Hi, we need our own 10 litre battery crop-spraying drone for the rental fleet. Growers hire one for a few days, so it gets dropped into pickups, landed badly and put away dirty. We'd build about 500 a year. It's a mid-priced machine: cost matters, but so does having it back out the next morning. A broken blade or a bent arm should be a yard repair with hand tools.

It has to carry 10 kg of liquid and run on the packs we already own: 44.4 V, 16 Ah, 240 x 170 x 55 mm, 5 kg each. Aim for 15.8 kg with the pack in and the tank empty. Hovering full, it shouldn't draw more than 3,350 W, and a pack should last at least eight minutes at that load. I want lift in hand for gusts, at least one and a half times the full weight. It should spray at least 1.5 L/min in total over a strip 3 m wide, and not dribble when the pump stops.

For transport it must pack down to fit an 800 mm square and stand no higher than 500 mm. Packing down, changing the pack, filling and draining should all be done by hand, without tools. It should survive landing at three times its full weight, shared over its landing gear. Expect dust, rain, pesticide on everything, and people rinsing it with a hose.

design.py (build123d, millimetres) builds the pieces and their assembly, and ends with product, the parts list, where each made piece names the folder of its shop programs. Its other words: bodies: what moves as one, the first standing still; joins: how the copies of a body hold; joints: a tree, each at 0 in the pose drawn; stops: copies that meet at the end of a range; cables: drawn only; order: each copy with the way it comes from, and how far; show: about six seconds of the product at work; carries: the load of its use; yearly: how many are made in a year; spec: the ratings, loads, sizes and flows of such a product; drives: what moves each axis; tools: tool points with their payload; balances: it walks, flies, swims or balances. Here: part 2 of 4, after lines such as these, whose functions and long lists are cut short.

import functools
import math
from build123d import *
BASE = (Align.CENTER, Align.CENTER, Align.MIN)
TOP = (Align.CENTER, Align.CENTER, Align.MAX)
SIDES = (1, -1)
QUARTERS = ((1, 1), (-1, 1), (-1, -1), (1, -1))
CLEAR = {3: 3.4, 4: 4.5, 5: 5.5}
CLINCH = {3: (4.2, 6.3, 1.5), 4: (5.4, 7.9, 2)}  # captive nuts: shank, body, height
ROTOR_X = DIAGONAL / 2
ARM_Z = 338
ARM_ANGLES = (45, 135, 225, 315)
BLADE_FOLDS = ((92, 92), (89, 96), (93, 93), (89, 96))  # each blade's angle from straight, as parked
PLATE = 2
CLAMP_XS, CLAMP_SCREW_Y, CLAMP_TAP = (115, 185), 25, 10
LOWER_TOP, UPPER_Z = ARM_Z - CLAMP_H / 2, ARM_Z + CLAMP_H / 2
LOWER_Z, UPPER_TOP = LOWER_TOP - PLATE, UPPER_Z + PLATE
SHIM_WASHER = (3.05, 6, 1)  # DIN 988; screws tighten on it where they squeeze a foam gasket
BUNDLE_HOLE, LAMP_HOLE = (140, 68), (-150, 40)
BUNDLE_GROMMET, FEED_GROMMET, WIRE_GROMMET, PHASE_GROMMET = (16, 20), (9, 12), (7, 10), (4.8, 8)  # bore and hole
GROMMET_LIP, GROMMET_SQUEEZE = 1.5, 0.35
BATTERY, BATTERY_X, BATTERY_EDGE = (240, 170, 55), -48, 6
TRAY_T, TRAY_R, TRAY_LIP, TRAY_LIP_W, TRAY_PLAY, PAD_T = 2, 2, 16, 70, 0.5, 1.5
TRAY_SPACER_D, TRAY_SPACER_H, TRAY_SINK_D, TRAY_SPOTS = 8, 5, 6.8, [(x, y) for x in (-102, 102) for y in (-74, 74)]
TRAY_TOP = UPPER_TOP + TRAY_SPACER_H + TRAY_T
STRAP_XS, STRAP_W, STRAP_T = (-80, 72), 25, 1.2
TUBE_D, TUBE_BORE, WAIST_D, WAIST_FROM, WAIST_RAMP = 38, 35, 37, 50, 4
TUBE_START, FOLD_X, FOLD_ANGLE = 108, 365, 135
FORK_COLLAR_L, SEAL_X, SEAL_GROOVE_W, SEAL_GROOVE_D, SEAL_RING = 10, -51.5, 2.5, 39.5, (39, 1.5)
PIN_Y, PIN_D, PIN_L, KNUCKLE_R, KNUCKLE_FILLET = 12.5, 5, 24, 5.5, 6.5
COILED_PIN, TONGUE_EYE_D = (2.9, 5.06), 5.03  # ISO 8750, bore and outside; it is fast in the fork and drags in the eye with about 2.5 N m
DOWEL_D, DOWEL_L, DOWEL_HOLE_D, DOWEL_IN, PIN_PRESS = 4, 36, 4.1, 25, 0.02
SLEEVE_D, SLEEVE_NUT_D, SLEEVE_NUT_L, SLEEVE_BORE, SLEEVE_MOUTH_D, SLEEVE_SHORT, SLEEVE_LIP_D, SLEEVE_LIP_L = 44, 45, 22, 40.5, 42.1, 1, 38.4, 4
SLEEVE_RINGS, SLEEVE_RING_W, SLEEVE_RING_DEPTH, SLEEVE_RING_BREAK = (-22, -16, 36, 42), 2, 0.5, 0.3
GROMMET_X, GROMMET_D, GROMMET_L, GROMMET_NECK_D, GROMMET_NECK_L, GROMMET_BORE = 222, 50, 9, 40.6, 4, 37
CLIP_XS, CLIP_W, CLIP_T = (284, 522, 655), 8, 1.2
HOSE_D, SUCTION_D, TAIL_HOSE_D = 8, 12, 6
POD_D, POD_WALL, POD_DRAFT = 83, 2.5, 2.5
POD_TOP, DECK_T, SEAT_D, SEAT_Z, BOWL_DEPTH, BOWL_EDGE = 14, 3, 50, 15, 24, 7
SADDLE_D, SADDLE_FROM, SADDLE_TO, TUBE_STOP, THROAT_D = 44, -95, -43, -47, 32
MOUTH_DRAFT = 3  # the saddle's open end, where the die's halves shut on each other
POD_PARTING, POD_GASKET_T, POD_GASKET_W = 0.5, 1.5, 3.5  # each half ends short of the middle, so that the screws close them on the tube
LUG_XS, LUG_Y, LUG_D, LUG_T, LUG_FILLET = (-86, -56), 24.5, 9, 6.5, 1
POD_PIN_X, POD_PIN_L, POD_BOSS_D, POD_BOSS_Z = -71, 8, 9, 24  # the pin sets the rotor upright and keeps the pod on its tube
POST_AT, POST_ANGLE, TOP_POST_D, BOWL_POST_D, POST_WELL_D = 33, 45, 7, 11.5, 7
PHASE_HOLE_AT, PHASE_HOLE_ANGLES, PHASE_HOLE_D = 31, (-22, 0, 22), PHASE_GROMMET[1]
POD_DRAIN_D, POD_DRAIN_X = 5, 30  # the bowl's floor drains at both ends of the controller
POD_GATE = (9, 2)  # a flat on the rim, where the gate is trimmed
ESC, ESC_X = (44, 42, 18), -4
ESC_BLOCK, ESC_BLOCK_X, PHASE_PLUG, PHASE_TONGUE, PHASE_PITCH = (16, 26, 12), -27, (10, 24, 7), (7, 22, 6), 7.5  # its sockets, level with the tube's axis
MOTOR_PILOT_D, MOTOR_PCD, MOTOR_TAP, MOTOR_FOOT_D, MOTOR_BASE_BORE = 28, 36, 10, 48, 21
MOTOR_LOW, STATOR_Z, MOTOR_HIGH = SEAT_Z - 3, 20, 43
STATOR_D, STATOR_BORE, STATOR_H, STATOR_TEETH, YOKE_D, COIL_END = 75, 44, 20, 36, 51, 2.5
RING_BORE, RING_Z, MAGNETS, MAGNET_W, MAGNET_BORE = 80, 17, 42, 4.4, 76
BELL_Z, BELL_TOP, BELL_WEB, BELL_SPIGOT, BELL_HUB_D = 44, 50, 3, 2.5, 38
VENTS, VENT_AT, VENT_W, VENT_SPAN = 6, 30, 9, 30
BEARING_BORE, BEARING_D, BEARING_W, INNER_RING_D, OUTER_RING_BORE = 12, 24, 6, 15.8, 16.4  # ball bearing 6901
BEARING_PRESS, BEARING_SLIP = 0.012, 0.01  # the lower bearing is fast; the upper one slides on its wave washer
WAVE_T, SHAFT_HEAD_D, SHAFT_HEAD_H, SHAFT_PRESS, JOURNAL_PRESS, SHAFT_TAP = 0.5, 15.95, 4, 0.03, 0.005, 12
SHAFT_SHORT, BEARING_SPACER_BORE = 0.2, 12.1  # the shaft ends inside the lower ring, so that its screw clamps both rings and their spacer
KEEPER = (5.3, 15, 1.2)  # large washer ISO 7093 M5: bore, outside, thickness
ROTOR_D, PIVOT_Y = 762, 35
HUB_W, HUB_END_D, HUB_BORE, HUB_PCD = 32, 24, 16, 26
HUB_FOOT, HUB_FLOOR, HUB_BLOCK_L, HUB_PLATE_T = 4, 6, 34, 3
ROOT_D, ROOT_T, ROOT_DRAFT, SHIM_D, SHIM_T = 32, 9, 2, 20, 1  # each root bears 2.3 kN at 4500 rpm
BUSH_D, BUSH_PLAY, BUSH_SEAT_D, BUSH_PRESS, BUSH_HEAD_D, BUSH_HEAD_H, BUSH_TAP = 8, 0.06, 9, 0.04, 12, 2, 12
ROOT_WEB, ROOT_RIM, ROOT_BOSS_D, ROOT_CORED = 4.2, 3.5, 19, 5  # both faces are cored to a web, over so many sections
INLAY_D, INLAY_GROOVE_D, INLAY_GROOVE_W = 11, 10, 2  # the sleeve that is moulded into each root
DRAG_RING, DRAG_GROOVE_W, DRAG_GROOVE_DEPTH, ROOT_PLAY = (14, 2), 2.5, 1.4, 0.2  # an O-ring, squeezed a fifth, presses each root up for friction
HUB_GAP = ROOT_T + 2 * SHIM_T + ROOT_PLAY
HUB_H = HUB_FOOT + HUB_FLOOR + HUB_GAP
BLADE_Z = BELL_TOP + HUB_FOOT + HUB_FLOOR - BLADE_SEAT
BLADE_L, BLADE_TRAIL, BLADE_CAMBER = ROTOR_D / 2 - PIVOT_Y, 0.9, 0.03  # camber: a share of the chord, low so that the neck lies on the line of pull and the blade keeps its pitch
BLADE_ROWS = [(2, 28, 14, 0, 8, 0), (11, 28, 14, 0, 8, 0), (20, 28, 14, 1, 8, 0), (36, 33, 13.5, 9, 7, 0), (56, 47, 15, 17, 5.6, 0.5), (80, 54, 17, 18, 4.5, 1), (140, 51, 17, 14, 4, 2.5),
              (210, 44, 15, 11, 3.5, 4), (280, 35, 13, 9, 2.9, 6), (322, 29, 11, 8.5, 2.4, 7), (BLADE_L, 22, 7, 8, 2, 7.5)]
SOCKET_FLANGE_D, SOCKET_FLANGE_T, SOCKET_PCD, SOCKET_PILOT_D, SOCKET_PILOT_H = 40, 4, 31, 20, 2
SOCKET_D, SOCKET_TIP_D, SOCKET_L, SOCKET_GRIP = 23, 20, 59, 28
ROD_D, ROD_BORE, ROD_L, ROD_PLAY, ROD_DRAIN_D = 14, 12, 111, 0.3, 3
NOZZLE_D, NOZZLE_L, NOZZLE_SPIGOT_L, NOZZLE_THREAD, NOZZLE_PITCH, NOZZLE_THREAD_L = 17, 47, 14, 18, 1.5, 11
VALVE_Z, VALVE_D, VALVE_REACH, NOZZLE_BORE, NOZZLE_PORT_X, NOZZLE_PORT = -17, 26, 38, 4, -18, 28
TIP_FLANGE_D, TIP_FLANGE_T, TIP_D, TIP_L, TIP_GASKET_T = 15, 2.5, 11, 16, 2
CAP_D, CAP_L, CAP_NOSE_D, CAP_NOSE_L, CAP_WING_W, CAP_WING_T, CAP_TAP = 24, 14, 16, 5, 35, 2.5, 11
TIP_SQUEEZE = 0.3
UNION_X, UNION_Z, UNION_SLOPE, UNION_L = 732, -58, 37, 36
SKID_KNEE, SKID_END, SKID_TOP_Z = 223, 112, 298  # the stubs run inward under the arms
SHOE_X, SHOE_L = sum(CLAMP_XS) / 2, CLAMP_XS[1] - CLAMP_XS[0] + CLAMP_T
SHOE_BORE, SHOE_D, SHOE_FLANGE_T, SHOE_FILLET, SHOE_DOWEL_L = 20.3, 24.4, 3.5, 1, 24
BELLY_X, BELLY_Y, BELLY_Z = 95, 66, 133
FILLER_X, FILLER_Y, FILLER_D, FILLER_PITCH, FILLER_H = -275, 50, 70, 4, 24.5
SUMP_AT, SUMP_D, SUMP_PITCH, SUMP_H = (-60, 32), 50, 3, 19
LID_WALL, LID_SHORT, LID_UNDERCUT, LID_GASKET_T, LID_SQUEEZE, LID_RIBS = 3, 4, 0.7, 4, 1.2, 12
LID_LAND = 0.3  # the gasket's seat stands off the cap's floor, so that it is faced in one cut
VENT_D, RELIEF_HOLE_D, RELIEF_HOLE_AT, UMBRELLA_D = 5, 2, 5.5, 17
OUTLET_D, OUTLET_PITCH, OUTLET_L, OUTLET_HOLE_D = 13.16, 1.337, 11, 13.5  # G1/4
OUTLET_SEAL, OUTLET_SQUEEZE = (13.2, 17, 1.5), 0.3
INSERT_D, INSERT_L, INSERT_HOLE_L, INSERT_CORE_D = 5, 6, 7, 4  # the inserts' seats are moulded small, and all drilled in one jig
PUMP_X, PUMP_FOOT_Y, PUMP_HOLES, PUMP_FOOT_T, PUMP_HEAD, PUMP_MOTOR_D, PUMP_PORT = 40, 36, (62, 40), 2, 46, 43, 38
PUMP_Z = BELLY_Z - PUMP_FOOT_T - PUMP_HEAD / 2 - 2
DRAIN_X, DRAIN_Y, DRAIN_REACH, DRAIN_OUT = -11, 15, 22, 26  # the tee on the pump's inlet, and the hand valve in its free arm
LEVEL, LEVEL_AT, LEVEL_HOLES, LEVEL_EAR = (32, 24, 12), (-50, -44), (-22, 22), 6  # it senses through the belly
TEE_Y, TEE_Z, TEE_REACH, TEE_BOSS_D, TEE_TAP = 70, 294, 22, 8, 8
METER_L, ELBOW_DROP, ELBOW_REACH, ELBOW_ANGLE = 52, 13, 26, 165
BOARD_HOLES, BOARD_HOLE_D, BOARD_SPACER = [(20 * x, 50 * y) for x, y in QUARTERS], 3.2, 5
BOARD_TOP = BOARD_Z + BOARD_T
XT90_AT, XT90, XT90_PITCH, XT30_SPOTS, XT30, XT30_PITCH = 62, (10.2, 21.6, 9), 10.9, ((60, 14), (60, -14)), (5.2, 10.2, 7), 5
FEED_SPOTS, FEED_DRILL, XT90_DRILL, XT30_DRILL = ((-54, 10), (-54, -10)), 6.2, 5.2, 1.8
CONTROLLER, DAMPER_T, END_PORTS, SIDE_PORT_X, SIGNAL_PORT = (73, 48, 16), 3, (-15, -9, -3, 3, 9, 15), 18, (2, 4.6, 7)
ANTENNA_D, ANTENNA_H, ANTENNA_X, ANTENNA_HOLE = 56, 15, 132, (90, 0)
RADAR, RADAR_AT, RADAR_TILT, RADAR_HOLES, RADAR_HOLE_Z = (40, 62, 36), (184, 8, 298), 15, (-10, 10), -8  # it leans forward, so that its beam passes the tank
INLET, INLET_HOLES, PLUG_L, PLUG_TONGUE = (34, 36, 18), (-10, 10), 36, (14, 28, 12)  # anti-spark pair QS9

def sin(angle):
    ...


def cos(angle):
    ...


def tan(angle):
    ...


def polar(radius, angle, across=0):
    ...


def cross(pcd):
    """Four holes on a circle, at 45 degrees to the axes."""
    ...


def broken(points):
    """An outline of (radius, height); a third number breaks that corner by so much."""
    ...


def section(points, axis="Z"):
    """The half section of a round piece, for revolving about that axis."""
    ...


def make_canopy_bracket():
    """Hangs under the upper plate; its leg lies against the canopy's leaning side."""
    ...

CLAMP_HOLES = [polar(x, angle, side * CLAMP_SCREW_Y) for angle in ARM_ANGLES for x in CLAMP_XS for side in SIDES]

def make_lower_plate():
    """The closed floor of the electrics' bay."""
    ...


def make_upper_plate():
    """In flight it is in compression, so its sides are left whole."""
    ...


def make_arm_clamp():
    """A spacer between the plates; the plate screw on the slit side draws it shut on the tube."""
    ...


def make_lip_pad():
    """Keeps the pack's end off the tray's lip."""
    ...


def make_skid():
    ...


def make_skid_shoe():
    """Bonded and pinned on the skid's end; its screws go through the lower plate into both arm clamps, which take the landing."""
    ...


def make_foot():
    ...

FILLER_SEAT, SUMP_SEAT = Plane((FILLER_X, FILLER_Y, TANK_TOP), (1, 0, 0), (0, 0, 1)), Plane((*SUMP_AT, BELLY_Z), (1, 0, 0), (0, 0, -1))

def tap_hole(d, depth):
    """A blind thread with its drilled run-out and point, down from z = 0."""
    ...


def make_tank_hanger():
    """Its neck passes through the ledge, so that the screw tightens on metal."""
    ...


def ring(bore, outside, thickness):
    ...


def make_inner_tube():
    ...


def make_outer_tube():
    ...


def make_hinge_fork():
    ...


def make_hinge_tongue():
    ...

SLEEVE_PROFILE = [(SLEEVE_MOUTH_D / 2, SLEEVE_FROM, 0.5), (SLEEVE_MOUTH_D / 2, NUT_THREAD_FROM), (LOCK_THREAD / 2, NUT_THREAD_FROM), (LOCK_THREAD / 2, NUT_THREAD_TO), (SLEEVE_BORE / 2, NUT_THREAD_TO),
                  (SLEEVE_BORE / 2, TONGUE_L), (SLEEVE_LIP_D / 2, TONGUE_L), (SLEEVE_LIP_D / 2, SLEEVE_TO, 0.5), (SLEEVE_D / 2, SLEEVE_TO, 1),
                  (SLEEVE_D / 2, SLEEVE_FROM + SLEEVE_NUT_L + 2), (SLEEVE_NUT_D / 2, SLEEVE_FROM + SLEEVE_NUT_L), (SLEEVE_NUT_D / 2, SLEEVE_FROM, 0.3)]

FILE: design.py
def make_lock_sleeve():
    """A union nut: it screws on the fork, and its lip draws the tongue in until the two stop faces are tight."""
    with BuildPart() as sleeve:
        revolve(section(SLEEVE_PROFILE, "X"), Axis.X)
        with BuildSketch():  # rings that bound the knurled grip
            with Locations(*[(x, SLEEVE_D / 2) for x in SLEEVE_RINGS]):
                Rectangle(SLEEVE_RING_W, 2 * SLEEVE_RING_DEPTH)
        revolve(axis=Axis.X, mode=Mode.SUBTRACT)
        chamfer(sleeve.edges(Select.NEW).filter_by(GeomType.CIRCLE).group_by(SortBy.RADIUS)[-1], SLEEVE_RING_BREAK)
    return sleeve.part


def make_arm_grommet():
    with BuildPart() as grommet:
        revolve(section([(GROMMET_BORE / 2, -GROMMET_NECK_L), (GROMMET_NECK_D / 2, -GROMMET_NECK_L), (GROMMET_NECK_D / 2, 0), (GROMMET_D / 2, 0), (GROMMET_D / 2 - 0.3, GROMMET_L, 3), (GROMMET_BORE / 2, GROMMET_L, 0.5)]), Axis.Z)
    return grommet.part


# ---------------------------------------------------------------- motor pod

LUG_SPOTS = [(x, side * LUG_Y) for x in LUG_XS for side in SIDES]
PHASE_HOLES = [polar(PHASE_HOLE_AT, angle) for angle in PHASE_HOLE_ANGLES]
POST_SPOTS = [polar(POST_AT, side * POST_ANGLE) for side in SIDES]
POD_DRAINS = [(side * POD_DRAIN_X, 0) for side in SIDES]


def leaning(x, way, angle=POD_DRAFT):
    """A face across the saddle, drafted from the parting; way is the side that it looks to."""
    return Plane((x, 0, 0), z_dir=(way * cos(angle), 0, sin(angle)))


SADDLE_MOUTH = leaning(SADDLE_FROM, -1, MOUTH_DRAFT)


@functools.cache
def pod_skin(height, edge):
    """Half a pod as a solid, drawn upward from the parting: the drum, the saddle on the tube, and its flanges."""
    with BuildPart() as saddle:
        with BuildSketch(Plane.YZ.offset(SADDLE_FROM - 1)):
            Circle(SADDLE_D / 2)
        extrude(amount=-SADDLE_FROM - POD_D / 2 + 14)
        split(bisect_by=SADDLE_MOUTH, keep=Keep.BOTTOM)
        split(bisect_by=Plane.XY)
        if height < SADDLE_D / 2:  # it steps down to pass under the motor's bell
            with BuildSketch(Plane.XZ):
                Polygon((SADDLE_TO, height - 0.5), (0, height - 0.5), (0, SADDLE_D), (SADDLE_TO - (SADDLE_D - height) * tan(POD_DRAFT), SADDLE_D), align=None)
            extrude(amount=SADDLE_D, both=True, mode=Mode.SUBTRACT)
    with BuildPart() as skin:
        Cone(POD_D / 2, POD_D / 2 - height * tan(POD_DRAFT), height, align=BASE)
        fillet(skin.edges().sort_by(Axis.Z)[-1], edge)
        add(saddle.part)
        with BuildSketch():
            with Locations((sum(LUG_XS) / 2, 0)):
                RectangleRounded(LUG_XS[1] - LUG_XS[0] + LUG_D, 2 * LUG_Y + LUG_D, LUG_D / 2)
        extrude(amount=LUG_T + POD_PARTING, taper=POD_DRAFT + 1)
        fillet([e for e in skin.edges(Select.NEW) if e.center().Z > POD_PARTING], LUG_FILLET)
        with Locations((POD_D / 2, 0)):
            Box(POD_WALL - 1, POD_GATE[0], POD_GATE[1] + POD_PARTING, align=(Align.MAX, Align.CENTER, Align.MIN))
        split(bisect_by=Plane.XY.offset(POD_PARTING))
    return skin.part


@functools.cache
def pod_room(height, edge, post):
    """What is hollow in half a pod: the drum round its two posts, the throat for the wires and the tube's seat."""
    inside = POD_D / 2 - POD_WALL
    with BuildPart() as throat:
        with BuildSketch(Plane.YZ.offset(TUBE_STOP - 2)):
            Circle(THROAT_D / 2)
            with Locations((0, height - 0.5)):
                Rectangle(2 * THROAT_D, THROAT_D, align=(Align.CENTER, Align.MIN), mode=Mode.SUBTRACT)
        extrude(amount=-TUBE_STOP - inside / 2)
    with BuildPart() as room:
        with BuildSketch(Plane.YZ.offset(SADDLE_FROM - 1)):
            Circle(TUBE_D / 2)
        extrude(amount=TUBE_STOP - SADDLE_FROM + 5)
        split(bisect_by=leaning(TUBE_STOP + TUBE_D / 2 * tan(POD_DRAFT), 1), keep=Keep.BOTTOM)
        add(throat.part)
        split(bisect_by=Plane.XY)
        Cone(inside, inside - height * tan(POD_DRAFT), height, align=BASE)
        fillet(room.edges().filter_by(GeomType.CIRCLE).filter_by(lambda e: abs(e.center().Z - height) < 0.01 and e.radius > THROAT_D), edge)
        with BuildSketch(Plane.XY.offset(height)):
            for side in SIDES:
                with Locations(polar(POST_AT + 5, side * POST_ANGLE)):
                    SlotCenterToCenter(10, post + 2 * height * tan(POD_DRAFT), rotation=side * POST_ANGLE)
        extrude(amount=-height, taper=POD_DRAFT, mode=Mode.SUBTRACT)
    return room.part


POD_TOP_SKIN, POD_TOP_ROOM = (POD_TOP, 1.5), (POD_TOP - DECK_T, 1, TOP_POST_D)
POD_BOWL_SKIN, POD_BOWL_ROOM = (BOWL_DEPTH, BOWL_EDGE), (BOWL_DEPTH - POD_WALL, BOWL_EDGE - POD_WALL, BOWL_POST_D - 2)
POST_FLOOR = LUG_T + POD_PARTING


def pin_boss():
    with BuildPart() as boss:
        with BuildSketch(Plane.XY.offset(POD_BOSS_Z)):
            with Locations((POD_PIN_X, 0)):
                Circle(POD_BOSS_D / 2)
        extrude(amount=TUBE_D / 2 - POD_BOSS_Z, taper=-POD_DRAFT)
    return boss.part


def make_pod_top():
    with BuildPart() as top:
        add(pod_skin(*POD_TOP_SKIN))
        with Locations((0, 0, POD_TOP)):
            Cylinder(SEAT_D / 2, SEAT_Z - POD_TOP, align=BASE)
        add(pin_boss())
        add(pod_room(*POD_TOP_ROOM), mode=Mode.SUBTRACT)
        Hole(MOTOR_PILOT_D / 2)
        with Locations(*cross(MOTOR_PCD)):
            Hole(CLEAR[4] / 2)
        with Locations(*PHASE_HOLES):
            Hole(PHASE_HOLE_D / 2)
        with Locations(*LUG_SPOTS, *POST_SPOTS):
            Hole(3 / 2)
        with Locations((POD_PIN_X, 0)):
            Hole((DOWEL_D - PIN_PRESS) / 2)
    return top.part


def post_wells():
    """The two sunk seats in the bowl for its screws."""
    with BuildPart() as wells:
        with Locations(*[(x, y, POST_FLOOR) for x, y in POST_SPOTS]):
            Cone(POST_WELL_D / 2 - 0.4, POST_WELL_D / 2 - 0.4 + BOWL_DEPTH * tan(POD_DRAFT), BOWL_DEPTH, align=BASE)
    return wells.part


def make_pod_bowl():
    """Drawn bottom up, as it is cast."""
    with BuildPart() as bowl:
        add(pod_skin(*POD_BOWL_SKIN))
        add(pod_room(*POD_BOWL_ROOM), mode=Mode.SUBTRACT)
        add(post_wells(), mode=Mode.SUBTRACT)
        Hole(SOCKET_PILOT_D / 2)
        with Locations(*cross(SOCKET_PCD), *LUG_SPOTS, *POST_SPOTS):
            Hole(CLEAR[3] / 2)
        with Locations(*POD_DRAINS):
            Hole(POD_DRAIN_D / 2)
    return bowl.part


def make_pod_gasket():
    """Seals the drum between the two halves, open where the wires come in; its eyes hold the shims on which the two front screws tighten."""
    with BuildPart() as gasket:
        with BuildSketch():
            Circle(POD_D / 2)
            Circle(POD_D / 2 - POD_GASKET_W, mode=Mode.SUBTRACT)
            Rectangle(POD_D, THROAT_D, align=(Align.MAX, Align.CENTER), mode=Mode.SUBTRACT)
            for side in SIDES:
                with Locations(polar(POST_AT + 1.5, side * POST_ANGLE)):
                    SlotCenterToCenter(3, SHIM_WASHER[1] + 4.4, rotation=side * POST_ANGLE)
            with Locations(*POST_SPOTS):
                Circle(SHIM_WASHER[1] / 2, mode=Mode.SUBTRACT)
        extrude(amount=POD_GASKET_T)
    return gasket.part


# ---------------------------------------------------------------- motor

WAVE_Z, BEARING_SEAT, SLIDING_SEAT = MOTOR_HIGH - BEARING_W - WAVE_T, (BEARING_D - BEARING_PRESS) / 2, (BEARING_D + BEARING_SLIP) / 2
MOTOR_BASE_PROFILE = [(BEARING_SEAT, MOTOR_LOW, 0.3), (MOTOR_PILOT_D / 2 - 0.02, MOTOR_LOW, 0.5), (MOTOR_PILOT_D / 2 - 0.02, SEAT_Z), (MOTOR_FOOT_D / 2, SEAT_Z, 0.3), (MOTOR_FOOT_D / 2, STATOR_Z, 0.3),
                      (STATOR_BORE / 2 - 0.02, STATOR_Z), (STATOR_BORE / 2 - 0.02, MOTOR_HIGH, 0.8), (SLIDING_SEAT, MOTOR_HIGH, 0.3), (SLIDING_SEAT, WAVE_Z),
                      (MOTOR_BASE_BORE / 2, WAVE_Z), (MOTOR_BASE_BORE / 2, MOTOR_LOW + BEARING_W), (BEARING_SEAT, MOTOR_LOW + BEARING_W)]


def make_motor_base():
    with BuildPart() as base:
        revolve(section(MOTOR_BASE_PROFILE), Axis.Z)
        with Locations(*[Pos(x, y, SEAT_Z) * Rot(X=180) for x, y in cross(MOTOR_PCD)]):
            add(tap_hole(4, MOTOR_TAP), mode=Mode.SUBTRACT)
    return base.part


BELL_RIM_BORE = RING_BORE - 4
BELL_PROFILE = [(BEARING_BORE / 2, MOTOR_HIGH, 0.3), (INNER_RING_D / 2, MOTOR_HIGH), (INNER_RING_D / 2, BELL_Z), (BELL_HUB_D / 2, BELL_Z), (BELL_HUB_D / 2, BELL_TOP - BELL_WEB), (BELL_RIM_BORE / 2, BELL_TOP - BELL_WEB),
                (BELL_RIM_BORE / 2, BELL_Z - BELL_SPIGOT), (RING_BORE / 2 - 0.03, BELL_Z - BELL_SPIGOT, 0.4), (RING_BORE / 2 - 0.03, BELL_Z), (POD_D / 2, BELL_Z), (POD_D / 2, BELL_TOP, 2), (BEARING_BORE / 2, BELL_TOP, 0.3)]


def vent_outline():
    with BuildSketch() as vent:
        SlotArc(CenterArc((0, 0), VENT_AT, -VENT_SPAN / 2, VENT_SPAN, mode=Mode.PRIVATE), VENT_W)
    return vent.sketch


def make_motor_bell():
    with BuildPart() as bell:
        revolve(section(BELL_PROFILE), Axis.Z)
        with BuildSketch():
            with PolarLocations(0, VENTS):
                add(vent_outline())
        extrude(amount=BELL_TOP, mode=Mode.SUBTRACT)
        with Locations(*cross(HUB_PCD)):
            Hole(3 / 2)
    return bell.part


JOURNAL, SHAFT_LAND = (BEARING_BORE + JOURNAL_PRESS) / 2, (BEARING_BORE + SHAFT_PRESS) / 2
SHAFT_LOW = MOTOR_LOW + SHAFT_SHORT
SHAFT_PROFILE = [(0, SHAFT_LOW), (JOURNAL, SHAFT_LOW, 0.5), (JOURNAL, MOTOR_HIGH), (SHAFT_LAND, BELL_Z), (SHAFT_LAND, BELL_TOP), (SHAFT_HEAD_D / 2, BELL_TOP), (SHAFT_HEAD_D / 2, BELL_TOP + SHAFT_HEAD_H, 0.6), (0, BELL_TOP + SHAFT_HEAD_H)]


def make_motor_shaft():
    """Its head takes the thrust off the bell, and centres the propeller."""
    with BuildPart() as shaft:
        revolve(section(SHAFT_PROFILE), Axis.Z)
        with Locations(Pos(Z=SHAFT_LOW) * Rot(X=180)):
            add(tap_hole(5, SHAFT_TAP), mode=Mode.SUBTRACT)
    return shaft.part


BEARING_SPACER_L = MOTOR_HIGH - MOTOR_LOW - 2 * BEARING_W
BEARING_SPACER_PROFILE = [(BEARING_SPACER_BORE / 2, 0), (INNER_RING_D / 2, 0, 0.3), (INNER_RING_D / 2, BEARING_SPACER_L, 0.3), (BEARING_SPACER_BORE / 2, BEARING_SPACER_L, 0.3)]


def make_bearing_spacer():
    """Stands between the inner rings, so that no press and no screw loads the balls."""
    with BuildPart() as spacer:
        revolve(section(BEARING_SPACER_PROFILE), Axis.Z)
    return spacer.part


def make_motor_stator():
    tooth, coil = (STATOR_D - YOKE_D) / 2, 3.9
    with BuildPart() as stator:
        with BuildSketch(Plane.XY.offset(STATOR_Z)):
            Circle(STATOR_D / 2)
            Circle(STATOR_D / 2 - 1.2, mode=Mode.SUBTRACT)
            with PolarLocations(STATOR_D / 2, STATOR_TEETH, 180 / STATOR_TEETH):
                Rectangle(4, 1.5, mode=Mode.SUBTRACT)
            Circle(YOKE_D / 2 + 0.5)
            Circle(STATOR_BORE / 2, mode=Mode.SUBTRACT)
        extrude(amount=STATOR_H)
        with Locations((0, 0, STATOR_Z + STATOR_H / 2)):
            with PolarLocations(YOKE_D / 2, STATOR_TEETH):
                Box(tooth - 0.8, coil, STATOR_H + 2 * COIL_END, align=(Align.MIN, Align.CENTER, Align.CENTER))
    return stator.part


def make_magnet_ring():
    with BuildPart() as rotor:
        with Locations((0, 0, RING_Z)):
            add(ring(RING_BORE, POD_D, BELL_Z - RING_Z))
        with BuildSketch(Plane.XY.offset(STATOR_Z)):
            with PolarLocations(MAGNET_BORE / 2, MAGNETS):
                Rectangle((RING_BORE - MAGNET_BORE) / 2 + 0.2, MAGNET_W, align=(Align.MIN, Align.CENTER))
        extrude(amount=STATOR_H)
    return rotor.part


# ---------------------------------------------------------------- propeller

def hub_outline():
    side = [(HUB_W / 2, HUB_BLOCK_L / 2), (HUB_END_D / 2, PIVOT_Y - HUB_END_D / 3), (HUB_END_D / 2, PIVOT_Y)]
    with BuildSketch() as outline:
        with BuildLine():
            Polyline(*[(x, -y) for x, y in side[::-1]], *side)
            ThreePointArc(side[-1], (0, PIVOT_Y + HUB_END_D / 2), (-HUB_END_D / 2, PIVOT_Y))
            Polyline(*[(-x, y) for x, y in side[::-1]], *[(-x, -y) for x, y in side])
            ThreePointArc((-HUB_END_D / 2, -PIVOT_Y), (0, -PIVOT_Y - HUB_END_D / 2), (HUB_END_D / 2, -PIVOT_Y))
        make_face()
        fillet([v for v in outline.vertices() if abs(v.Y) < PIVOT_Y - 1], 10)
    return outline.sketch


def make_propeller_hub():
    with BuildPart() as hub:
        extrude(hub_outline(), HUB_H, (0, 0, 1))
        for low, height in ((0, HUB_FOOT), (HUB_H - HUB_GAP, HUB_GAP)):
            with Locations(*[(0, side * (HUB_BLOCK_L + 2 * PIVOT_Y) / 2, low) for side in SIDES]):
                Box(HUB_W + 2, 2 * PIVOT_Y, height, align=BASE, mode=Mode.SUBTRACT)
        Hole(HUB_BORE / 2)
        with Locations(*cross(HUB_PCD)):
            Hole(CLEAR[3] / 2)
        with GridLocations(0, 2 * PIVOT_Y, 1, 2):
            Hole(BUSH_SEAT_D / 2)
        with BuildSketch(Plane.XY.offset(HUB_H - HUB_GAP)):
            with GridLocations(0, 2 * PIVOT_Y, 1, 2):
                Circle(DRAG_RING[0] / 2 + DRAG_GROOVE_W)
                Circle(DRAG_RING[0] / 2, mode=Mode.SUBTRACT)
        extrude(amount=-DRAG_GROOVE_DEPTH, mode=Mode.SUBTRACT)
    return hub.part


def make_hub_plate():
    with BuildPart() as plate:
        extrude(hub_outline(), HUB_PLATE_T, (0, 0, 1))
        Hole(HUB_BORE / 2)
        with Locations(*cross(HUB_PCD)):
            Hole(CLEAR[3] / 2)
        with GridLocations(0, 2 * PIVOT_Y, 1, 2):
            Hole(BUSH_D / 2)
    return plate.part


BUSH_TOP, BUSH_LAND, BUSH_JOURNAL = HUB_GAP + HUB_PLATE_T, (BUSH_SEAT_D + BUSH_PRESS) / 2, (BUSH_D - BUSH_PLAY) / 2
BUSH_PROFILE = [(0, -HUB_FLOOR - BUSH_HEAD_H), (BUSH_HEAD_D / 2, -HUB_FLOOR - BUSH_HEAD_H, 0.4), (BUSH_HEAD_D / 2, -HUB_FLOOR), (BUSH_LAND, -HUB_FLOOR), (BUSH_LAND, -1), (BUSH_JOURNAL, 0),
                (BUSH_JOURNAL, BUSH_TOP, 0.3), (0, BUSH_TOP)]


def make_blade_bush():
    """A headed pivot, pressed in the hub's floor and fitted in its plate; its screw only keeps it in. z = 0 is the floor's top."""
    with BuildPart() as bush:
        revolve(section(BUSH_PROFILE), Axis.Z)
        with Locations((0, 0, BUSH_TOP)):
            add(tap_hole(5, BUSH_TAP), mode=Mode.SUBTRACT)
    return bush.part


INLAY_OUTSIDE = [(INLAY_D / 2, -ROOT_T / 2), (INLAY_D / 2, -INLAY_GROOVE_W / 2), (INLAY_GROOVE_D / 2, -INLAY_GROOVE_W / 2)]
INLAY_OUTSIDE += [(r, -z) for r, z in INLAY_OUTSIDE[::-1]]
INLAY_PROFILE = [(BUSH_D / 2, -ROOT_T / 2, 0.3), *INLAY_OUTSIDE, (BUSH_D / 2, ROOT_T / 2, 0.3)]


def make_blade_sleeve():
    """Moulded into the root, and keyed by its groove."""
    with BuildPart() as sleeve:
        revolve(section(INLAY_PROFILE), Axis.Z)
    return sleeve.part


def blade_point(row, along, up, hand=1):
    """A point of a blade's section: along the chord from the leading edge, and up from it."""
    x, chord, lead, angle, thick, rise = row
    ahead = lead - along * chord
    return Vector(x, hand * (ahead * cos(angle) - up * sin(angle)), rise + ahead * sin(angle) + up * cos(angle))


def blade_section(row, hand, most=ROOT_T):
    """A cambered aerofoil with a blunt trailing edge; toward the root it loses its camber and fills out to an oval."""
    chord, thick, foil = row[1], row[4], min(row[3] / 5.5, 1)
    camber = BLADE_CAMBER * chord * foil
    stations = [(along, oval + (full - oval) * foil) for along, full, oval in ((0.015, 0.36, 0.36), (0.08, 0.74, 0.74), (0.3, 1, 1), (0.55, 0.88, 1), (0.8, 0.56, 0.8))]
    faces = [[blade_point(row, along, full * (side * min(thick, most) / 2 + camber * min(along / 0.3, 1)), hand) for along, full in stations] for side in SIDES]
    tails = [blade_point(row, 1, side * BLADE_TRAIL / 2, hand) for side in SIDES]
    points = [tails[0], *faces[0][::-1], blade_point(row, 0, 0, hand), *faces[1], tails[1]]
    steps = [1, 0.8, 0.55, 0.3, 0.1, 0.035]
    skin = Edge.make_spline(points, parameters=[*(-s for s in steps), 0, *steps[::-1]])
    return Face(Wire([skin, Edge.make_line(tails[1], tails[0])]))


def root_pockets(hand):
    """What is cored out of both faces of the root: a boss stays round the sleeve, and a rim that runs on along the neck's edges."""
    rows = BLADE_ROWS[:ROOT_CORED]
    edges = [[blade_point(row, along, 0, hand) for row in rows] for along in (0.16, 0.8)]
    with BuildPart() as pockets:
        with BuildSketch() as outline:
            Polygon(*[(point.X, point.Y) for point in (edges[0] + edges[1][::-1])[::-hand]], align=None)
            Circle(ROOT_D / 2 - ROOT_RIM)
            fillet([v for v in outline.vertices() if v.X > 0], ROOT_RIM)
            Circle(ROOT_BOSS_D / 2, mode=Mode.SUBTRACT)
        extrude(amount=2 * ROOT_T, both=True)
        loft([blade_section(row, hand, ROOT_WEB) for row in BLADE_ROWS[:ROOT_CORED + 1]], mode=Mode.SUBTRACT)
        Cylinder(ROOT_D / 2, ROOT_WEB, mode=Mode.SUBTRACT)
    return pockets.part


@functools.cache
def blade(hand):
    """The pivot is the origin and the span lies along x."""
    with BuildPart() as piece:
        loft([blade_section(row, hand) for row in BLADE_ROWS])
        eye = ROOT_D / 2 - ROOT_T / 2 * tan(ROOT_DRAFT)
        revolve(section([(0, -ROOT_T / 2), (eye, -ROOT_T / 2, 0.5), (ROOT_D / 2, 0), (eye, ROOT_T / 2, 0.5), (0, ROOT_T / 2)]), Axis.Z)
        add(root_pockets(hand), mode=Mode.SUBTRACT)
        revolve(section([(0, -ROOT_T / 2), *INLAY_OUTSIDE, (0, ROOT_T / 2)]), Axis.Z, mode=Mode.SUBTRACT)
    return piece.part


def make_blade_anticlockwise():
    return blade(1)


def make_blade_clockwise():
    return blade(-1)


# ---------------------------------------------------------------- drop rod and nozzle

def make_rod_socket():
    """Hangs from z = 0; the rod is bonded in it, up to the inner ring."""
    stop, pilot, seat = SOCKET_GRIP - SOCKET_L, SOCKET_PILOT_D / 2 - 0.1, ROD_D / 2 + 0.1
    with BuildPart() as socket:
        revolve(section([(pilot - 1.7, SOCKET_PILOT_H), (pilot, SOCKET_PILOT_H, 0.5), (pilot, 0), (SOCKET_FLANGE_D / 2, 0), (SOCKET_FLANGE_D / 2 - 0.2, -SOCKET_FLANGE_T, 1), (SOCKET_D / 2, -SOCKET_FLANGE_T, 0.8),
                         (SOCKET_TIP_D / 2, -SOCKET_L, 1), (seat + SOCKET_GRIP * tan(0.5), -SOCKET_L, 0.5), (seat, stop), (ROD_BORE / 2 - 1, stop), (ROD_BORE / 2 - 1, stop + 2), (pilot - 2.4, stop + 2)]), Axis.Z)
        with Locations(*cross(SOCKET_PCD)):
            Hole(CLEAR[3] / 2)
    return socket.part


ROD_HOLES = [(NOZZLE_SPIGOT_L / 2 - ROD_L, CLEAR[3]), (NOZZLE_SPIGOT_L + ROD_DRAIN_D / 2 - ROD_L, ROD_DRAIN_D)]  # for the nozzle's screw, and the rod's drain


def make_drop_rod():
    with BuildPart() as rod:
        Cylinder(ROD_D / 2, ROD_L, align=TOP)
        Hole(ROD_BORE / 2)
        for z, d in ROD_HOLES:
            with Locations(Plane.YZ.offset(ROD_D / 2) * Pos(0, z)):
                Hole(d / 2, ROD_D / 2)
    return rod.part


TIP_Z = -NOZZLE_L - TIP_GASKET_T + TIP_SQUEEZE  # the top of the tip's flange, below the rod's end


def make_nozzle_cap():
    """A wing nut that draws the tip against its gasket; z = 0 is the tip's seat."""
    top, rim, core = CAP_L, CAP_D / 2, (NOZZLE_THREAD - NOZZLE_PITCH) / 2
    with BuildPart() as cap:
        revolve(section([(NOZZLE_THREAD / 2, top), (rim, top), (rim - CAP_L * tan(2.5), -1), (CAP_NOSE_D / 2, -CAP_NOSE_L), (TIP_D / 2 + 0.35, -CAP_NOSE_L), (TIP_D / 2 + 0.2, 0),
                         (core - CAP_L * tan(0.6), 0), (core - CAP_TAP * tan(0.6), top - CAP_TAP), (NOZZLE_THREAD / 2, top - CAP_TAP)]), Axis.Z)
        with BuildSketch(Plane.XY.offset(top)):
            with GridLocations(0, CAP_WING_W - 7, 1, 2):
                RectangleRounded(CAP_WING_T + 0.4, 7, 1)
        extrude(amount=-top + 1, taper=1)
    return cap.part


def make_nozzle_body():
    """With a diaphragm valve that shuts when the pump stops; z = 0 is the rod's end. Its port stands on the valve, beside the rod."""
    neck, spigot, passage = NOZZLE_THREAD_L - NOZZLE_L, (ROD_BORE - ROD_PLAY) / 2, TAIL_HOSE_D / 2 - 1.4
    with BuildPart() as body:
        revolve(section([(0, NOZZLE_SPIGOT_L), (spigot, NOZZLE_SPIGOT_L, 0.6), (spigot, 0), (NOZZLE_D / 2, 0, 1), (NOZZLE_D / 2, neck + 3), (NOZZLE_THREAD / 2 + 1.5, neck + 3, 0.8),
                         (NOZZLE_THREAD / 2 + 1.5, neck + 0.5), (NOZZLE_THREAD / 2, neck + 0.5), (NOZZLE_THREAD / 2, -NOZZLE_L, 0.8), (NOZZLE_BORE / 2, -NOZZLE_L), (NOZZLE_BORE / 2, VALVE_Z + 3), (0, VALVE_Z + 3)]), Axis.Z)
        with Locations((0, 0, VALVE_Z)):
            add(revolve(section([(0, -4), (NOZZLE_D / 2 - 1, -4), (NOZZLE_D / 2 - 1, -11), (VALVE_D / 2, -11, 1.5), (VALVE_D / 2, -VALVE_REACH + 11, 2), (7.5, -VALVE_REACH + 11), (7, -VALVE_REACH, 1.5), (0, -VALVE_REACH)], "X"),
                        Axis.X, mode=Mode.PRIVATE))
        with Locations((NOZZLE_PORT_X, 0, VALVE_Z)):
            add(port(TAIL_HOSE_D, NOZZLE_PORT).rotate(Axis.Y, -90))
            Cylinder(passage, NOZZLE_PORT, align=BASE, mode=Mode.SUBTRACT)
        with Locations((0, 0, VALVE_Z)):
            Cylinder(passage + 0.1, passage + 1 - NOZZLE_PORT_X, rotation=(0, -90, 0), align=BASE, mode=Mode.SUBTRACT)
        with Locations(Plane.YZ * Pos(0, NOZZLE_SPIGOT_L / 2)):
            Cylinder(3 / 2, ROD_D, mode=Mode.SUBTRACT)
    return body.part


def make_nozzle_tip():
    with BuildPart() as tip:
        revolve(section([(NOZZLE_BORE / 2, 0), (TIP_FLANGE_D / 2, 0), (TIP_FLANGE_D / 2, -TIP_FLANGE_T), (TIP_D / 2, -TIP_FLANGE_T), (TIP_D / 2, -TIP_L, 2), (0.5, -TIP_L), (0.5, -TIP_L + 3), (NOZZLE_BORE / 2, -TIP_L + 5)]), Axis.Z)
        with BuildSketch(Plane.XZ):  # the vee that spreads the fan
            Polygon((0, -TIP_L + 2.5), (-1, -TIP_L), (1, -TIP_L), align=None)
        extrude(amount=TIP_D, both=True, mode=Mode.SUBTRACT)
    return tip.part


# ---------------------------------------------------------------- standard parts

KEY = {3: 2, 4: 2.5, 5: 3}


def screw_shank(d, length):
    return [(0, -length), (d / 2, -length, 0.12 * d), (d / 2, 0)]


@functools.cache
def make_button_screw(d, length):
    """ISO 7380"""
    head, high = 1.9 * d, 0.55 * d
    with BuildPart() as screw:
        with BuildSketch(Plane.XZ):
            with BuildLine():
                Polyline((0.38 * d, high), (0, high), *broken(screw_shank(d, length)), (head / 2, 0), (head / 2, 0.15 * high))
                RadiusArc((head / 2, 0.15 * high), (0.38 * d, high), -head / 2)
            make_face()
        revolve(axis=Axis.Z)
        with BuildSketch(Plane.XY.offset(high)):
            RegularPolygon(KEY[d] / 2, 6, major_radius=False)
        extrude(amount=-0.6 * high, mode=Mode.SUBTRACT)
    return screw.part


@functools.cache
def make_cap_screw(length):
    """ISO 4762 M3"""
    with BuildPart() as screw:
        revolve(section([*screw_shank(3, length), (2.75, 0), (2.75, 3, 0.3), (0, 3)]), Axis.Z)
        with BuildSketch(Plane.XY.offset(3)):
            RegularPolygon(2.5 / 2, 6, major_radius=False)
        extrude(amount=-1.6, mode=Mode.SUBTRACT)
    return screw.part


def make_sunk_screw(length):
    """ISO 10642 M3"""
    head, high = 6.72, 1.86
    with BuildPart() as screw:
        revolve(section([*screw_shank(3, length)[:2], (3 / 2, -high), (head / 2, 0), (0, 0)]), Axis.Z)
        with BuildSketch():
            RegularPolygon(KEY[3] / 2, 6, major_radius=False)
        extrude(amount=-1.1, mode=Mode.SUBTRACT)
    return screw.part


def make_captive_nut(d):
    """Its body stands on the sheet, and its shank is pressed into the hole."""
    shank, body, high = CLINCH[d]
    with BuildPart() as nut:
        Cylinder(body / 2, high, align=BASE)
        Cylinder(shank / 2, 0.9, align=TOP)
        Hole(d / 2)
    return nut.part


def make_dowel(d, length):
    """ISO 2338"""
    with BuildPart() as dowel:
        revolve(section([(0, 0), (d / 2, 0, d / 10), (d / 2, length, d / 10), (0, length)]), Axis.Z)
    return dowel.part


def make_insert():
    with BuildPart() as insert:
        Cylinder(INSERT_D / 2, INSERT_L, align=TOP)
        Hole(4 / 2)
    return insert.part


def make_o_ring(bore, cord):
    with BuildPart() as o_ring:
        Torus((bore + cord) / 2, cord / 2)
    return o_ring.part


# ---------------------------------------------------------------- bought units

def case(size, edge, holes=(), d=3, depth=8, top=False):
    """A cased unit standing on z = 0, with tapped holes in its bottom or its top."""
    with BuildPart() as unit:
        with BuildSketch():
            RectangleRounded(size[0], size[1], edge)
        extrude(amount=size[2])
        chamfer(unit.edges().group_by(Axis.Z)[0 if top else -1], 1)
        if holes:
            with Locations(*[(x, y, size[2] * top) for x, y in holes]):
                Hole(d / 2, depth)
    return unit.part


def make_battery():
    """Two six-cell blocks side by side in one wrap."""
    with BuildPart() as battery:
        Box(*BATTERY, align=BASE)
        fillet(battery.edges(), BATTERY_EDGE)
        with BuildSketch(Plane.YZ):
            Polygon((0, BATTERY[2] - 3), (5, BATTERY[2]), (-5, BATTERY[2]), align=None)
        extrude(amount=BATTERY[0], both=True, mode=Mode.SUBTRACT)
    return battery.part

def make_battery_strap():
    """Round the tray and the battery; z = 0 is the tray's underside."""
    high = TRAY_T + PAD_T + BATTERY[2]
    with BuildPart() as strap:
        with BuildSketch(Plane.YZ) as loop:
            Rectangle(BATTERY[1], high, align=(Align.CENTER, Align.MIN))
            fillet(loop.vertices().group_by(Axis.Y)[-1], BATTERY_EDGE)
            inside = loop.sketch_local
            offset(amount=STRAP_T)
            add(inside, mode=Mode.SUBTRACT)
        extrude(amount=STRAP_W / 2, both=True)
        with Locations((0, BATTERY[1] / 4, high + STRAP_T)):  # the buckle
            Box(STRAP_W + 6, 14, 3, align=BASE)
    return strap.part


ESC_HOLES = [(x - ESC_X, y) for x, y in cross(SOCKET_PCD)]


ESC_Z = POD_WALL - BOWL_DEPTH
ESC_SIGNAL_Z = 10
POWER_SOCKET, PHASE_SOCKET = Pos(X=ESC_BLOCK_X - ESC_BLOCK[0] / 2) * Rot(Y=-90), Pos(X=ESC_BLOCK_X + ESC_BLOCK[0] / 2)  # in the pod


def make_motor_controller():
    """The power socket looks into the tube, the phase socket away from it; the signal port lies below."""
    home = Pos(-ESC_X, 0, -ESC_Z)
    with BuildPart() as unit:
        add(case(ESC, 4, ESC_HOLES))
        with Locations(home * Pos(X=ESC_BLOCK_X)):
            Box(*ESC_BLOCK)
        extrude(home * POWER_SOCKET * xt_outline(XT90, 0.8), 2 - XT90[2], mode=Mode.SUBTRACT)
        with Locations(home * PHASE_SOCKET):
            Box(*PHASE_TONGUE, align=(Align.MAX, Align.CENTER, Align.CENTER), mode=Mode.SUBTRACT)
        with Locations((-ESC[0] / 2, 0, ESC_SIGNAL_Z)):
            Box(*SIGNAL_PORT, mode=Mode.SUBTRACT)
    return unit.part


def make_phase_plug():
    """x = 0 is the socket's face."""
    with BuildPart() as plug:
        Box(*PHASE_PLUG, align=(Align.MIN, Align.CENTER, Align.CENTER))
        chamfer(plug.edges().filter_by(Axis.X), 1)
        Box(PHASE_TONGUE[0], PHASE_TONGUE[1] + 0.04, PHASE_TONGUE[2] + 0.04, align=(Align.MAX, Align.CENTER, Align.CENTER))
    return plug.part


def make_flight_controller():
    with BuildPart() as unit:
        add(case(CONTROLLER, 4))
        with Locations(*[(side * CONTROLLER[0] / 2, y, CONTROLLER[2] / 2) for side in SIDES for y in END_PORTS],
                       *[Pos(x * SIDE_PORT_X, y * CONTROLLER[1] / 2, CONTROLLER[2] / 2) * Rot(Z=90) for x, y in QUARTERS]):  # keyed ports; those in the sides are the motors'
            Box(*SIGNAL_PORT, mode=Mode.SUBTRACT)
    return unit.part


def make_radar():
    """Hangs from z = 0, with two tapped holes in each end."""
    with BuildPart() as radar:
        with Locations((0, 0, -RADAR[2])):
            add(case(RADAR, 4, top=True))
        with Locations(*[Plane((x, side * RADAR[1] / 2, RADAR_HOLE_Z), z_dir=(0, side, 0)) for side in SIDES for x in RADAR_HOLES]):
            Hole(3 / 2, 8)
    return radar.part


def make_antenna():
    with BuildPart() as antenna:
        Cylinder(ANTENNA_D / 2, ANTENNA_H, align=BASE)
        fillet(antenna.edges().sort_by(Axis.Z)[-1], 6)
    return antenna.part


def xt_outline(size, inset):
    """An XT plug's keyed outline: two corners are cut."""
    with BuildSketch() as outline:
        Rectangle(size[0] - 2 * inset, size[1] - 2 * inset)
        chamfer(outline.vertices().group_by(Axis.Y)[0], size[0] / 3 - inset / 2)
    return outline.sketch


def make_xt_socket(size):
    with BuildPart() as socket:
        extrude(xt_outline(size, 0), size[2])
        extrude(Pos(Z=2) * xt_outline(size, 0.8), size[2], mode=Mode.SUBTRACT)
    return socket.part


def make_xt_plug(size):
    """z = 0 is the socket's rim."""
    with BuildPart() as plug:
        extrude(xt_outline(size, 0), size[2] + 2)
        extrude(xt_outline(size, 0.78), 2 - size[2])
    return plug.part


def make_battery_inlet():
    with BuildPart() as inlet:
        add(case(INLET, 2, [(INLET[0] / 4, y) for y in INLET_HOLES], top=True))
        with Locations((-INLET[0] / 2, 0, INLET[2] / 2)):
            Box(*PLUG_TONGUE, align=(Align.MIN, Align.CENTER, Align.CENTER), mode=Mode.SUBTRACT)
    return inlet.part


def make_battery_plug():
    """x = 0 is the inlet's face."""
    with BuildPart() as plug:
        Box(PLUG_L, INLET[1], INLET[2], align=(Align.MAX, Align.CENTER, Align.CENTER))
        chamfer(plug.edges().filter_by(Axis.X), 3)
        Box(PLUG_TONGUE[0], PLUG_TONGUE[1] + 0.04, PLUG_TONGUE[2] + 0.04, align=(Align.MIN, Align.CENTER, Align.CENTER))
    return plug.part


def push_fit(hose, reach, depth=12):
    """One port of a push-fit fitting along x: its barrel and collet, round the hose's seat."""
    outside = hose / 2 + 2.5
    return [(hose / 2 - 1.5, 0), (outside - 1, 0), (outside - 1, reach - depth - 2), (outside, reach - depth), (outside, reach - 3), (outside - 1.5, reach - 3), (outside - 1.5, reach - 1.5),
            (outside, reach - 1.5), (outside, reach), (hose / 2, reach), (hose / 2, reach - depth), (hose / 2 - 1.5, reach - depth)]


def port(hose, reach, depth=12):
    with BuildPart() as barrel:
        revolve(section(push_fit(hose, reach, depth), "X"), Axis.X)
    return barrel.part


def make_tee():
    """The branch looks along x; it hangs by its boss."""
    with BuildPart() as tee:
        add([port(HOSE_D, TEE_REACH).rotate(Axis.Z, turn) for turn in (0, 90, -90)])
        Sphere(HOSE_D / 2 + 2)
        Cylinder(TEE_BOSS_D / 2, LOWER_Z - TEE_Z, align=BASE)
        with Locations((0, 0, LOWER_Z - TEE_Z)):
            Hole(3 / 2, TEE_TAP)
        Cylinder(HOSE_D / 2 - 1.5, 2 * TEE_REACH, rotation=(90, 0, 0), mode=Mode.SUBTRACT)
        Cylinder(HOSE_D / 2 - 1.6, TEE_REACH, rotation=(0, 90, 0), align=BASE, mode=Mode.SUBTRACT)
    return tee.part


def make_union():
    with BuildPart() as union:
        add([port(HOSE_D, UNION_L / 2), port(TAIL_HOSE_D, UNION_L / 2).rotate(Axis.Z, 180)])
    return union.part


def make_outlet_elbow():
    """G1/4 to the suction hose; z = 0 is the shoulder that squeezes the seal."""
    with BuildPart() as elbow:
        Cylinder(OUTLET_D / 2, OUTLET_L, align=BASE)
        with BuildSketch():
            RegularPolygon(17 / 2, 6, major_radius=False)
        extrude(amount=-5)
        Cylinder(7.8, ELBOW_DROP + 8, align=TOP)
        with Locations((0, 0, -ELBOW_DROP)):
            add(port(SUCTION_D, ELBOW_REACH))
            Cylinder(4.4, ELBOW_DROP + OUTLET_L, align=BASE, mode=Mode.SUBTRACT)
            Cylinder(SUCTION_D / 2 - 1.5, ELBOW_REACH, rotation=(0, 90, 0), align=BASE, mode=Mode.SUBTRACT)
    return elbow.part


def make_strainer():
    with BuildPart() as strainer:
        revolve(section([(OUTLET_D / 2, 0), (12, 0), (12, 32, 1), (0, 32), (0, 30.5), (10, 30.5), (10, OUTLET_L - LID_WALL), (OUTLET_D / 2, OUTLET_L - LID_WALL)]), Axis.Z)
        with Locations((0, 0, 19)):
            with PolarLocations(11, 12):  # windows, covered with 50 mesh
                Box(4, 2.5, 20, mode=Mode.SUBTRACT)
    return strainer.part


PUMP_SHAFT_D, PUMP_CAN_Y, PUMP_END_Y = 5, 48, 88


def make_pump():
    """Origin between its ports; the motor lies along y."""
    foot = BELLY_Z - PUMP_Z
    with BuildPart() as pump:
        Box(PUMP_HEAD, 36, PUMP_HEAD)
        chamfer(pump.edges().filter_by(Axis.Y), 6)
        with BuildSketch(Plane.XZ):
            Circle(PUMP_MOTOR_D / 2)
        extrude(amount=-PUMP_END_Y)
        fillet(pump.edges().sort_by(Axis.Y)[-1], 3)
        with Locations((0, PUMP_FOOT_Y, foot)):
            Box(PUMP_HOLES[0] + 12, PUMP_HOLES[1] + 12, PUMP_FOOT_T, align=TOP)
            Box(20, PUMP_HOLES[1], 6, align=TOP)
            with GridLocations(*PUMP_HOLES, 2, 2):
                Hole(CLEAR[4] / 2, PUMP_FOOT_T + 1)
        add([port(HOSE_D, PUMP_PORT), port(SUCTION_D, PUMP_PORT).rotate(Axis.Z, 180)])
        Cylinder(2.4, 2 * PUMP_PORT, rotation=(0, 90, 0), mode=Mode.SUBTRACT)
        with BuildSketch(Plane.XY) as room:  # crank chamber, bearing bores and the motor's room
            Polygon((0, 14), (16, 14), (16, 34), (PUMP_SHAFT_D / 2 + 0.03, 34), (PUMP_SHAFT_D / 2 + 0.03, PUMP_CAN_Y), (14.5, PUMP_CAN_Y), (14.5, PUMP_END_Y - 6),
                    (PUMP_SHAFT_D / 2 + 0.03, PUMP_END_Y - 6), (PUMP_SHAFT_D / 2 + 0.03, PUMP_END_Y), (0, PUMP_END_Y), align=None)
        revolve(axis=Axis.Y, mode=Mode.SUBTRACT)
    return pump.part


def make_pump_rotor():
    with BuildPart() as rotor:
        with BuildSketch(Plane.XY):
            Polygon((0, 18), (PUMP_SHAFT_D / 2, 18), (PUMP_SHAFT_D / 2, PUMP_CAN_Y + 0.1), (14, PUMP_CAN_Y + 0.1), (14, PUMP_END_Y - 6.1), (PUMP_SHAFT_D / 2, PUMP_END_Y - 6.1), (PUMP_SHAFT_D / 2, PUMP_END_Y - 1), (0, PUMP_END_Y - 1), align=None)
        revolve(axis=Axis.Y)
        with Locations((2, 24, 0)):  # the eccentric that rocks the diaphragms
            Cylinder(10, 10, rotation=(90, 0, 0))
    return rotor.part


def make_flow_meter():
    """Its stem plugs into the pump's outlet, at x = 0."""
    with BuildPart() as meter:
        Cylinder(HOSE_D / 2, 24, rotation=(0, 90, 0))
        with Locations((22, 0, 0)):
            Cylinder(13, 22)
            add(port(HOSE_D, METER_L - 22))
        Cylinder(2.4, 2 * METER_L, rotation=(0, 90, 0), mode=Mode.SUBTRACT)
    return meter.part


def make_drain_valve():
    """Its stem plugs into the pump's inlet, at x = 0. The suction hose comes in from -y; the hand valve in the other arm is drawn shut."""
    with BuildPart() as valve:
        Cylinder(SUCTION_D / 2, 24, rotation=(0, 90, 0))
        with Locations((DRAIN_X, 0, 0)):
            Sphere(SUCTION_D / 2 + 2)
            add(port(SUCTION_D, DRAIN_REACH).rotate(Axis.Z, -90))
        with Locations((DRAIN_X, DRAIN_Y, 0)):
            Cylinder(10, 20)
            Cylinder(3, 15, align=TOP)
            add(port(SUCTION_D, DRAIN_OUT).rotate(Axis.Z, 90))
        with Locations((DRAIN_X, DRAIN_Y, -13)):  # the handle lies across the arm when shut
            Box(22, 6, 5, align=TOP)
        with Locations((DRAIN_X, SUCTION_D / 2, 0)):
            Cylinder(SUCTION_D / 2 - 1.5, DRAIN_REACH + SUCTION_D / 2, rotation=(90, 0, 0), align=BASE, mode=Mode.SUBTRACT)
        with Locations((DRAIN_X, 0, 0)):
            Cylinder(SUCTION_D / 2 - 2, 24, rotation=(0, 90, 0), align=BASE, mode=Mode.SUBTRACT)
    return valve.part


def make_grommet(bore, hole, wall=PLATE, flange=2):
    """z = 0 is the wall's near face; the barb snaps out behind it."""
    waist, barb, rim = hole / 2 + GROMMET_SQUEEZE, hole / 2 + 1, hole / 2 + flange
    with BuildPart() as grommet:
        revolve(section([(bore / 2, GROMMET_LIP), (rim, GROMMET_LIP), (rim, 0), (waist, 0), (waist, -wall), (barb, -wall), (waist - 0.5, -wall - 3), (bore / 2, -wall - 3)]), Axis.Z)
    return grommet.part


def make_level_switch():
    """z = 0 is the face that lies on the tank."""
    with BuildPart() as switch:
        add(case(LEVEL, 4))
        with BuildSketch():
            SlotCenterToCenter(LEVEL_HOLES[1] - LEVEL_HOLES[0], 2 * LEVEL_EAR)
            with Locations(*[(x, 0) for x in LEVEL_HOLES]):
                Circle(CLEAR[4] / 2, mode=Mode.SUBTRACT)
        extrude(amount=PUMP_FOOT_T)
    return switch.part


def make_breather():
    """Its duckbill lets air into the tank, and its umbrella lets pressure out. z = 0 is the cap's top."""
    waist, rim = VENT_D / 2 + GROMMET_SQUEEZE, UMBRELLA_D / 2
    with BuildPart() as valve:
        revolve(section([(1, GROMMET_LIP), (waist, GROMMET_LIP), (rim, 0.4), (rim, 0), (waist, 0), (waist, -LID_WALL), (waist + 0.7, -LID_WALL), (1, -LID_WALL - 7), (0.5, -LID_WALL - 7), (1, -LID_WALL)]), Axis.Z)
    return valve.part


def make_hose_guide():
    """An eye on a post, under the lower plate."""
    with BuildPart() as guide:
        Cylinder(TEE_BOSS_D / 2, LOWER_Z - TEE_Z, align=BASE)
        with Locations((0, 0, LOWER_Z - TEE_Z)):
            Hole(3 / 2, TEE_TAP)
        with Locations(Rot(Y=90)):
            Cylinder(HOSE_D / 2 + 2, TEE_BOSS_D + 2)
            Hole(HOSE_D / 2 + 0.1)
    return guide.part


def hose_z(tube):
    """Where a clip on a tube of that size holds the hose."""
    return -(tube / 2 + CLIP_T + HOSE_D / 2)


def make_hose_clip(tube):
    with BuildPart() as clip:
        with BuildSketch(Plane.YZ):
            Circle(tube / 2 + CLIP_T)
            with Locations((0, hose_z(tube))):
                Circle(HOSE_D / 2 + CLIP_T + 0.2)
                Circle(HOSE_D / 2 + 0.1, mode=Mode.SUBTRACT)
            Circle(tube / 2, mode=Mode.SUBTRACT)
        extrude(amount=CLIP_W / 2, both=True)
    return clip.part


# ---------------------------------------------------------------- places

DOWN = Rot(X=180)
ARMS = [Pos(Z=ARM_Z) * Rot(Z=angle) for angle in ARM_ANGLES]
FOLDS = [arm * Pos(X=FOLD_X) for arm in ARMS]
PODS = [arm * Pos(X=ROTOR_X) for arm in ARMS]
BLADES = [[pod * Pos(0, side * PIVOT_Y, BLADE_Z) * Rot(Z=side * (90 + fold)) for side, fold in zip(SIDES, folds)] for pod, folds in zip(PODS, BLADE_FOLDS)]
UNIONS = [arm * Pos(UNION_X, 0, UNION_Z) * Rot(Y=180 + UNION_SLOPE) for arm in ARMS]
XT90S = [Pos(Z=BOARD_TOP) * Rot(Z=angle) * Pos(X=XT90_AT) for angle in ARM_ANGLES]
XT30S = [Pos(x, y, BOARD_TOP) for x, y in XT30_SPOTS]
TEES = [Pos(Z=TEE_Z), *[Pos(0, side * TEE_Y, TEE_Z) * Rot(Z=-90 * side) for side in SIDES]]
TRAY = Pos(BATTERY_X, 0, TRAY_TOP - TRAY_T)
PUMP = Pos(PUMP_X, 0, PUMP_Z)
DRAIN = PUMP * Pos(X=-PUMP_PORT)
FILLER = FILLER_SEAT.location * Pos(Z=FILLER_H)
SUMP = SUMP_SEAT.location * Pos(Z=SUMP_H)
LID_SEAT = LID_GASKET_T - LID_SQUEEZE + LID_LAND
SUMP_FLOOR = Pos(*SUMP_AT, BELLY_Z - SUMP_H - LID_SEAT)
ELBOW = SUMP_FLOOR * Pos(Z=OUTLET_SQUEEZE - OUTLET_SEAL[2] - LID_WALL) * Rot(Z=ELBOW_ANGLE)
SHOES = [Pos(Z=SKID_TOP_Z) * Rot(Z=angle) * Pos(X=SHOE_X) for angle in ARM_ANGLES]
BEARING_ZS = (MOTOR_LOW, MOTOR_HIGH - BEARING_W)
HUB_TOP = BELL_TOP + HUB_H + HUB_PLATE_T
DOWEL_Z = -math.sqrt((TUBE_BORE / 2) ** 2 - (0.4 * DOWEL_D) ** 2)  # its chamfered end stands on the tube's far wall
CONTROLLER_Z = BOARD_TOP + DAMPER_T
HATCH_Z = UPPER_TOP + SHIM_WASHER[2]


def on(spots, z, turn=Location()):
    return [Pos(x, y, z) * turn for x, y in spots]


if __name__ == "__main__":
    arm_clamp, bracket, skid, shoe, foot, hanger = make_arm_clamp(), make_canopy_bracket(), make_skid(), make_skid_shoe(), make_foot(), make_tank_hanger()
    inner_tube, outer_tube, fork, tongue, sleeve, grommet = make_inner_tube(), make_outer_tube(), make_hinge_fork(), make_hinge_tongue(), make_lock_sleeve(), make_arm_grommet()
    pod_top, pod_bowl, motor_base, bell, shaft = make_pod_top(), make_pod_bowl(), make_motor_base(), make_motor_bell(), make_motor_shaft()
    stator, magnet_ring, controller, pod_gasket = make_motor_stator(), make_magnet_ring(), make_motor_controller(), make_pod_gasket()
    hub, hub_plate, bush, rod_socket, rod = make_propeller_hub(), make_hub_plate(), make_blade_bush(), make_rod_socket(), make_drop_rod()
    nozzle, tip, nozzle_cap, union, tee, strap = make_nozzle_body(), make_nozzle_tip(), make_nozzle_cap(), make_union(), make_tee(), make_battery_strap()
    inner_clip, outer_clip, bearing_spacer, blade_sleeve, phase_plug = make_hose_clip(TUBE_D), make_hose_clip(WAIST_D), make_bearing_spacer(), make_blade_sleeve(), make_phase_plug()
    inner_ring, outer_ring = ring(BEARING_BORE, INNER_RING_D, BEARING_W), ring(OUTER_RING_BORE, BEARING_D, BEARING_W)
    wave_washer, keeper, shim = ring(MOTOR_BASE_BORE - 1, BEARING_D - 0.3, WAVE_T), ring(*KEEPER), ring(BUSH_D, SHIM_D, SHIM_T)
    tip_gasket, spacer, tray_spacer = ring(NOZZLE_BORE + 2, TIP_FLANGE_D, TIP_GASKET_T), ring(BOARD_HOLE_D, 6, BOARD_SPACER), ring(BOARD_HOLE_D, TRAY_SPACER_D, TRAY_SPACER_H)
    dowel, shoe_dowel, pod_pin, o_ring, insert = make_dowel(DOWEL_D, DOWEL_L), make_dowel(DOWEL_D, SHOE_DOWEL_L), make_dowel(DOWEL_D, POD_PIN_L), make_o_ring(*SEAL_RING), make_insert()
    m3_nut, m4_nut, sunk_screw, drag_ring, lip_pad = make_captive_nut(3), make_captive_nut(4), make_sunk_screw(12), make_o_ring(*DRAG_RING), make_lip_pad()
    wire_grommet, feed_grommet, phase_grommet = make_grommet(*WIRE_GROMMET), make_grommet(*FEED_GROMMET), make_grommet(*PHASE_GROMMET, DECK_T, 1.5)
    pin, shim_washer = ring(*COILED_PIN, PIN_L), ring(*SHIM_WASHER)
    xt90_socket, xt90_plug, xt30_socket, xt30_plug = make_xt_socket(XT90), make_xt_plug(XT90), make_xt_socket(XT30), make_xt_plug(XT30)
    assembly = Compound(children=[
        Pos(Z=LOWER_Z) * make_lower_plate(),  # Lower plate-1
        Pos(Z=UPPER_Z) * make_upper_plate(),  # Upper plate-1
        *[arm * Pos(X=x) * arm_clamp for arm in ARMS for x in CLAMP_XS],  # Arm clamp
        *[place * wire_grommet for place in on([LAMP_HOLE], LOWER_TOP) + on([ANTENNA_HOLE], UPPER_TOP)],  # Wire grommet
        *[place * feed_grommet for place in on(FEED_SPOTS, LOWER_TOP)],  # Feed grommet
        Pos(*BUNDLE_HOLE, LOWER_TOP) * make_grommet(*BUNDLE_GROMMET),  # Bundle grommet-1
        *[place * make_button_screw(4, 10) for place in on(CLAMP_HOLES[1::2], UPPER_TOP)],  # Upper plate screw
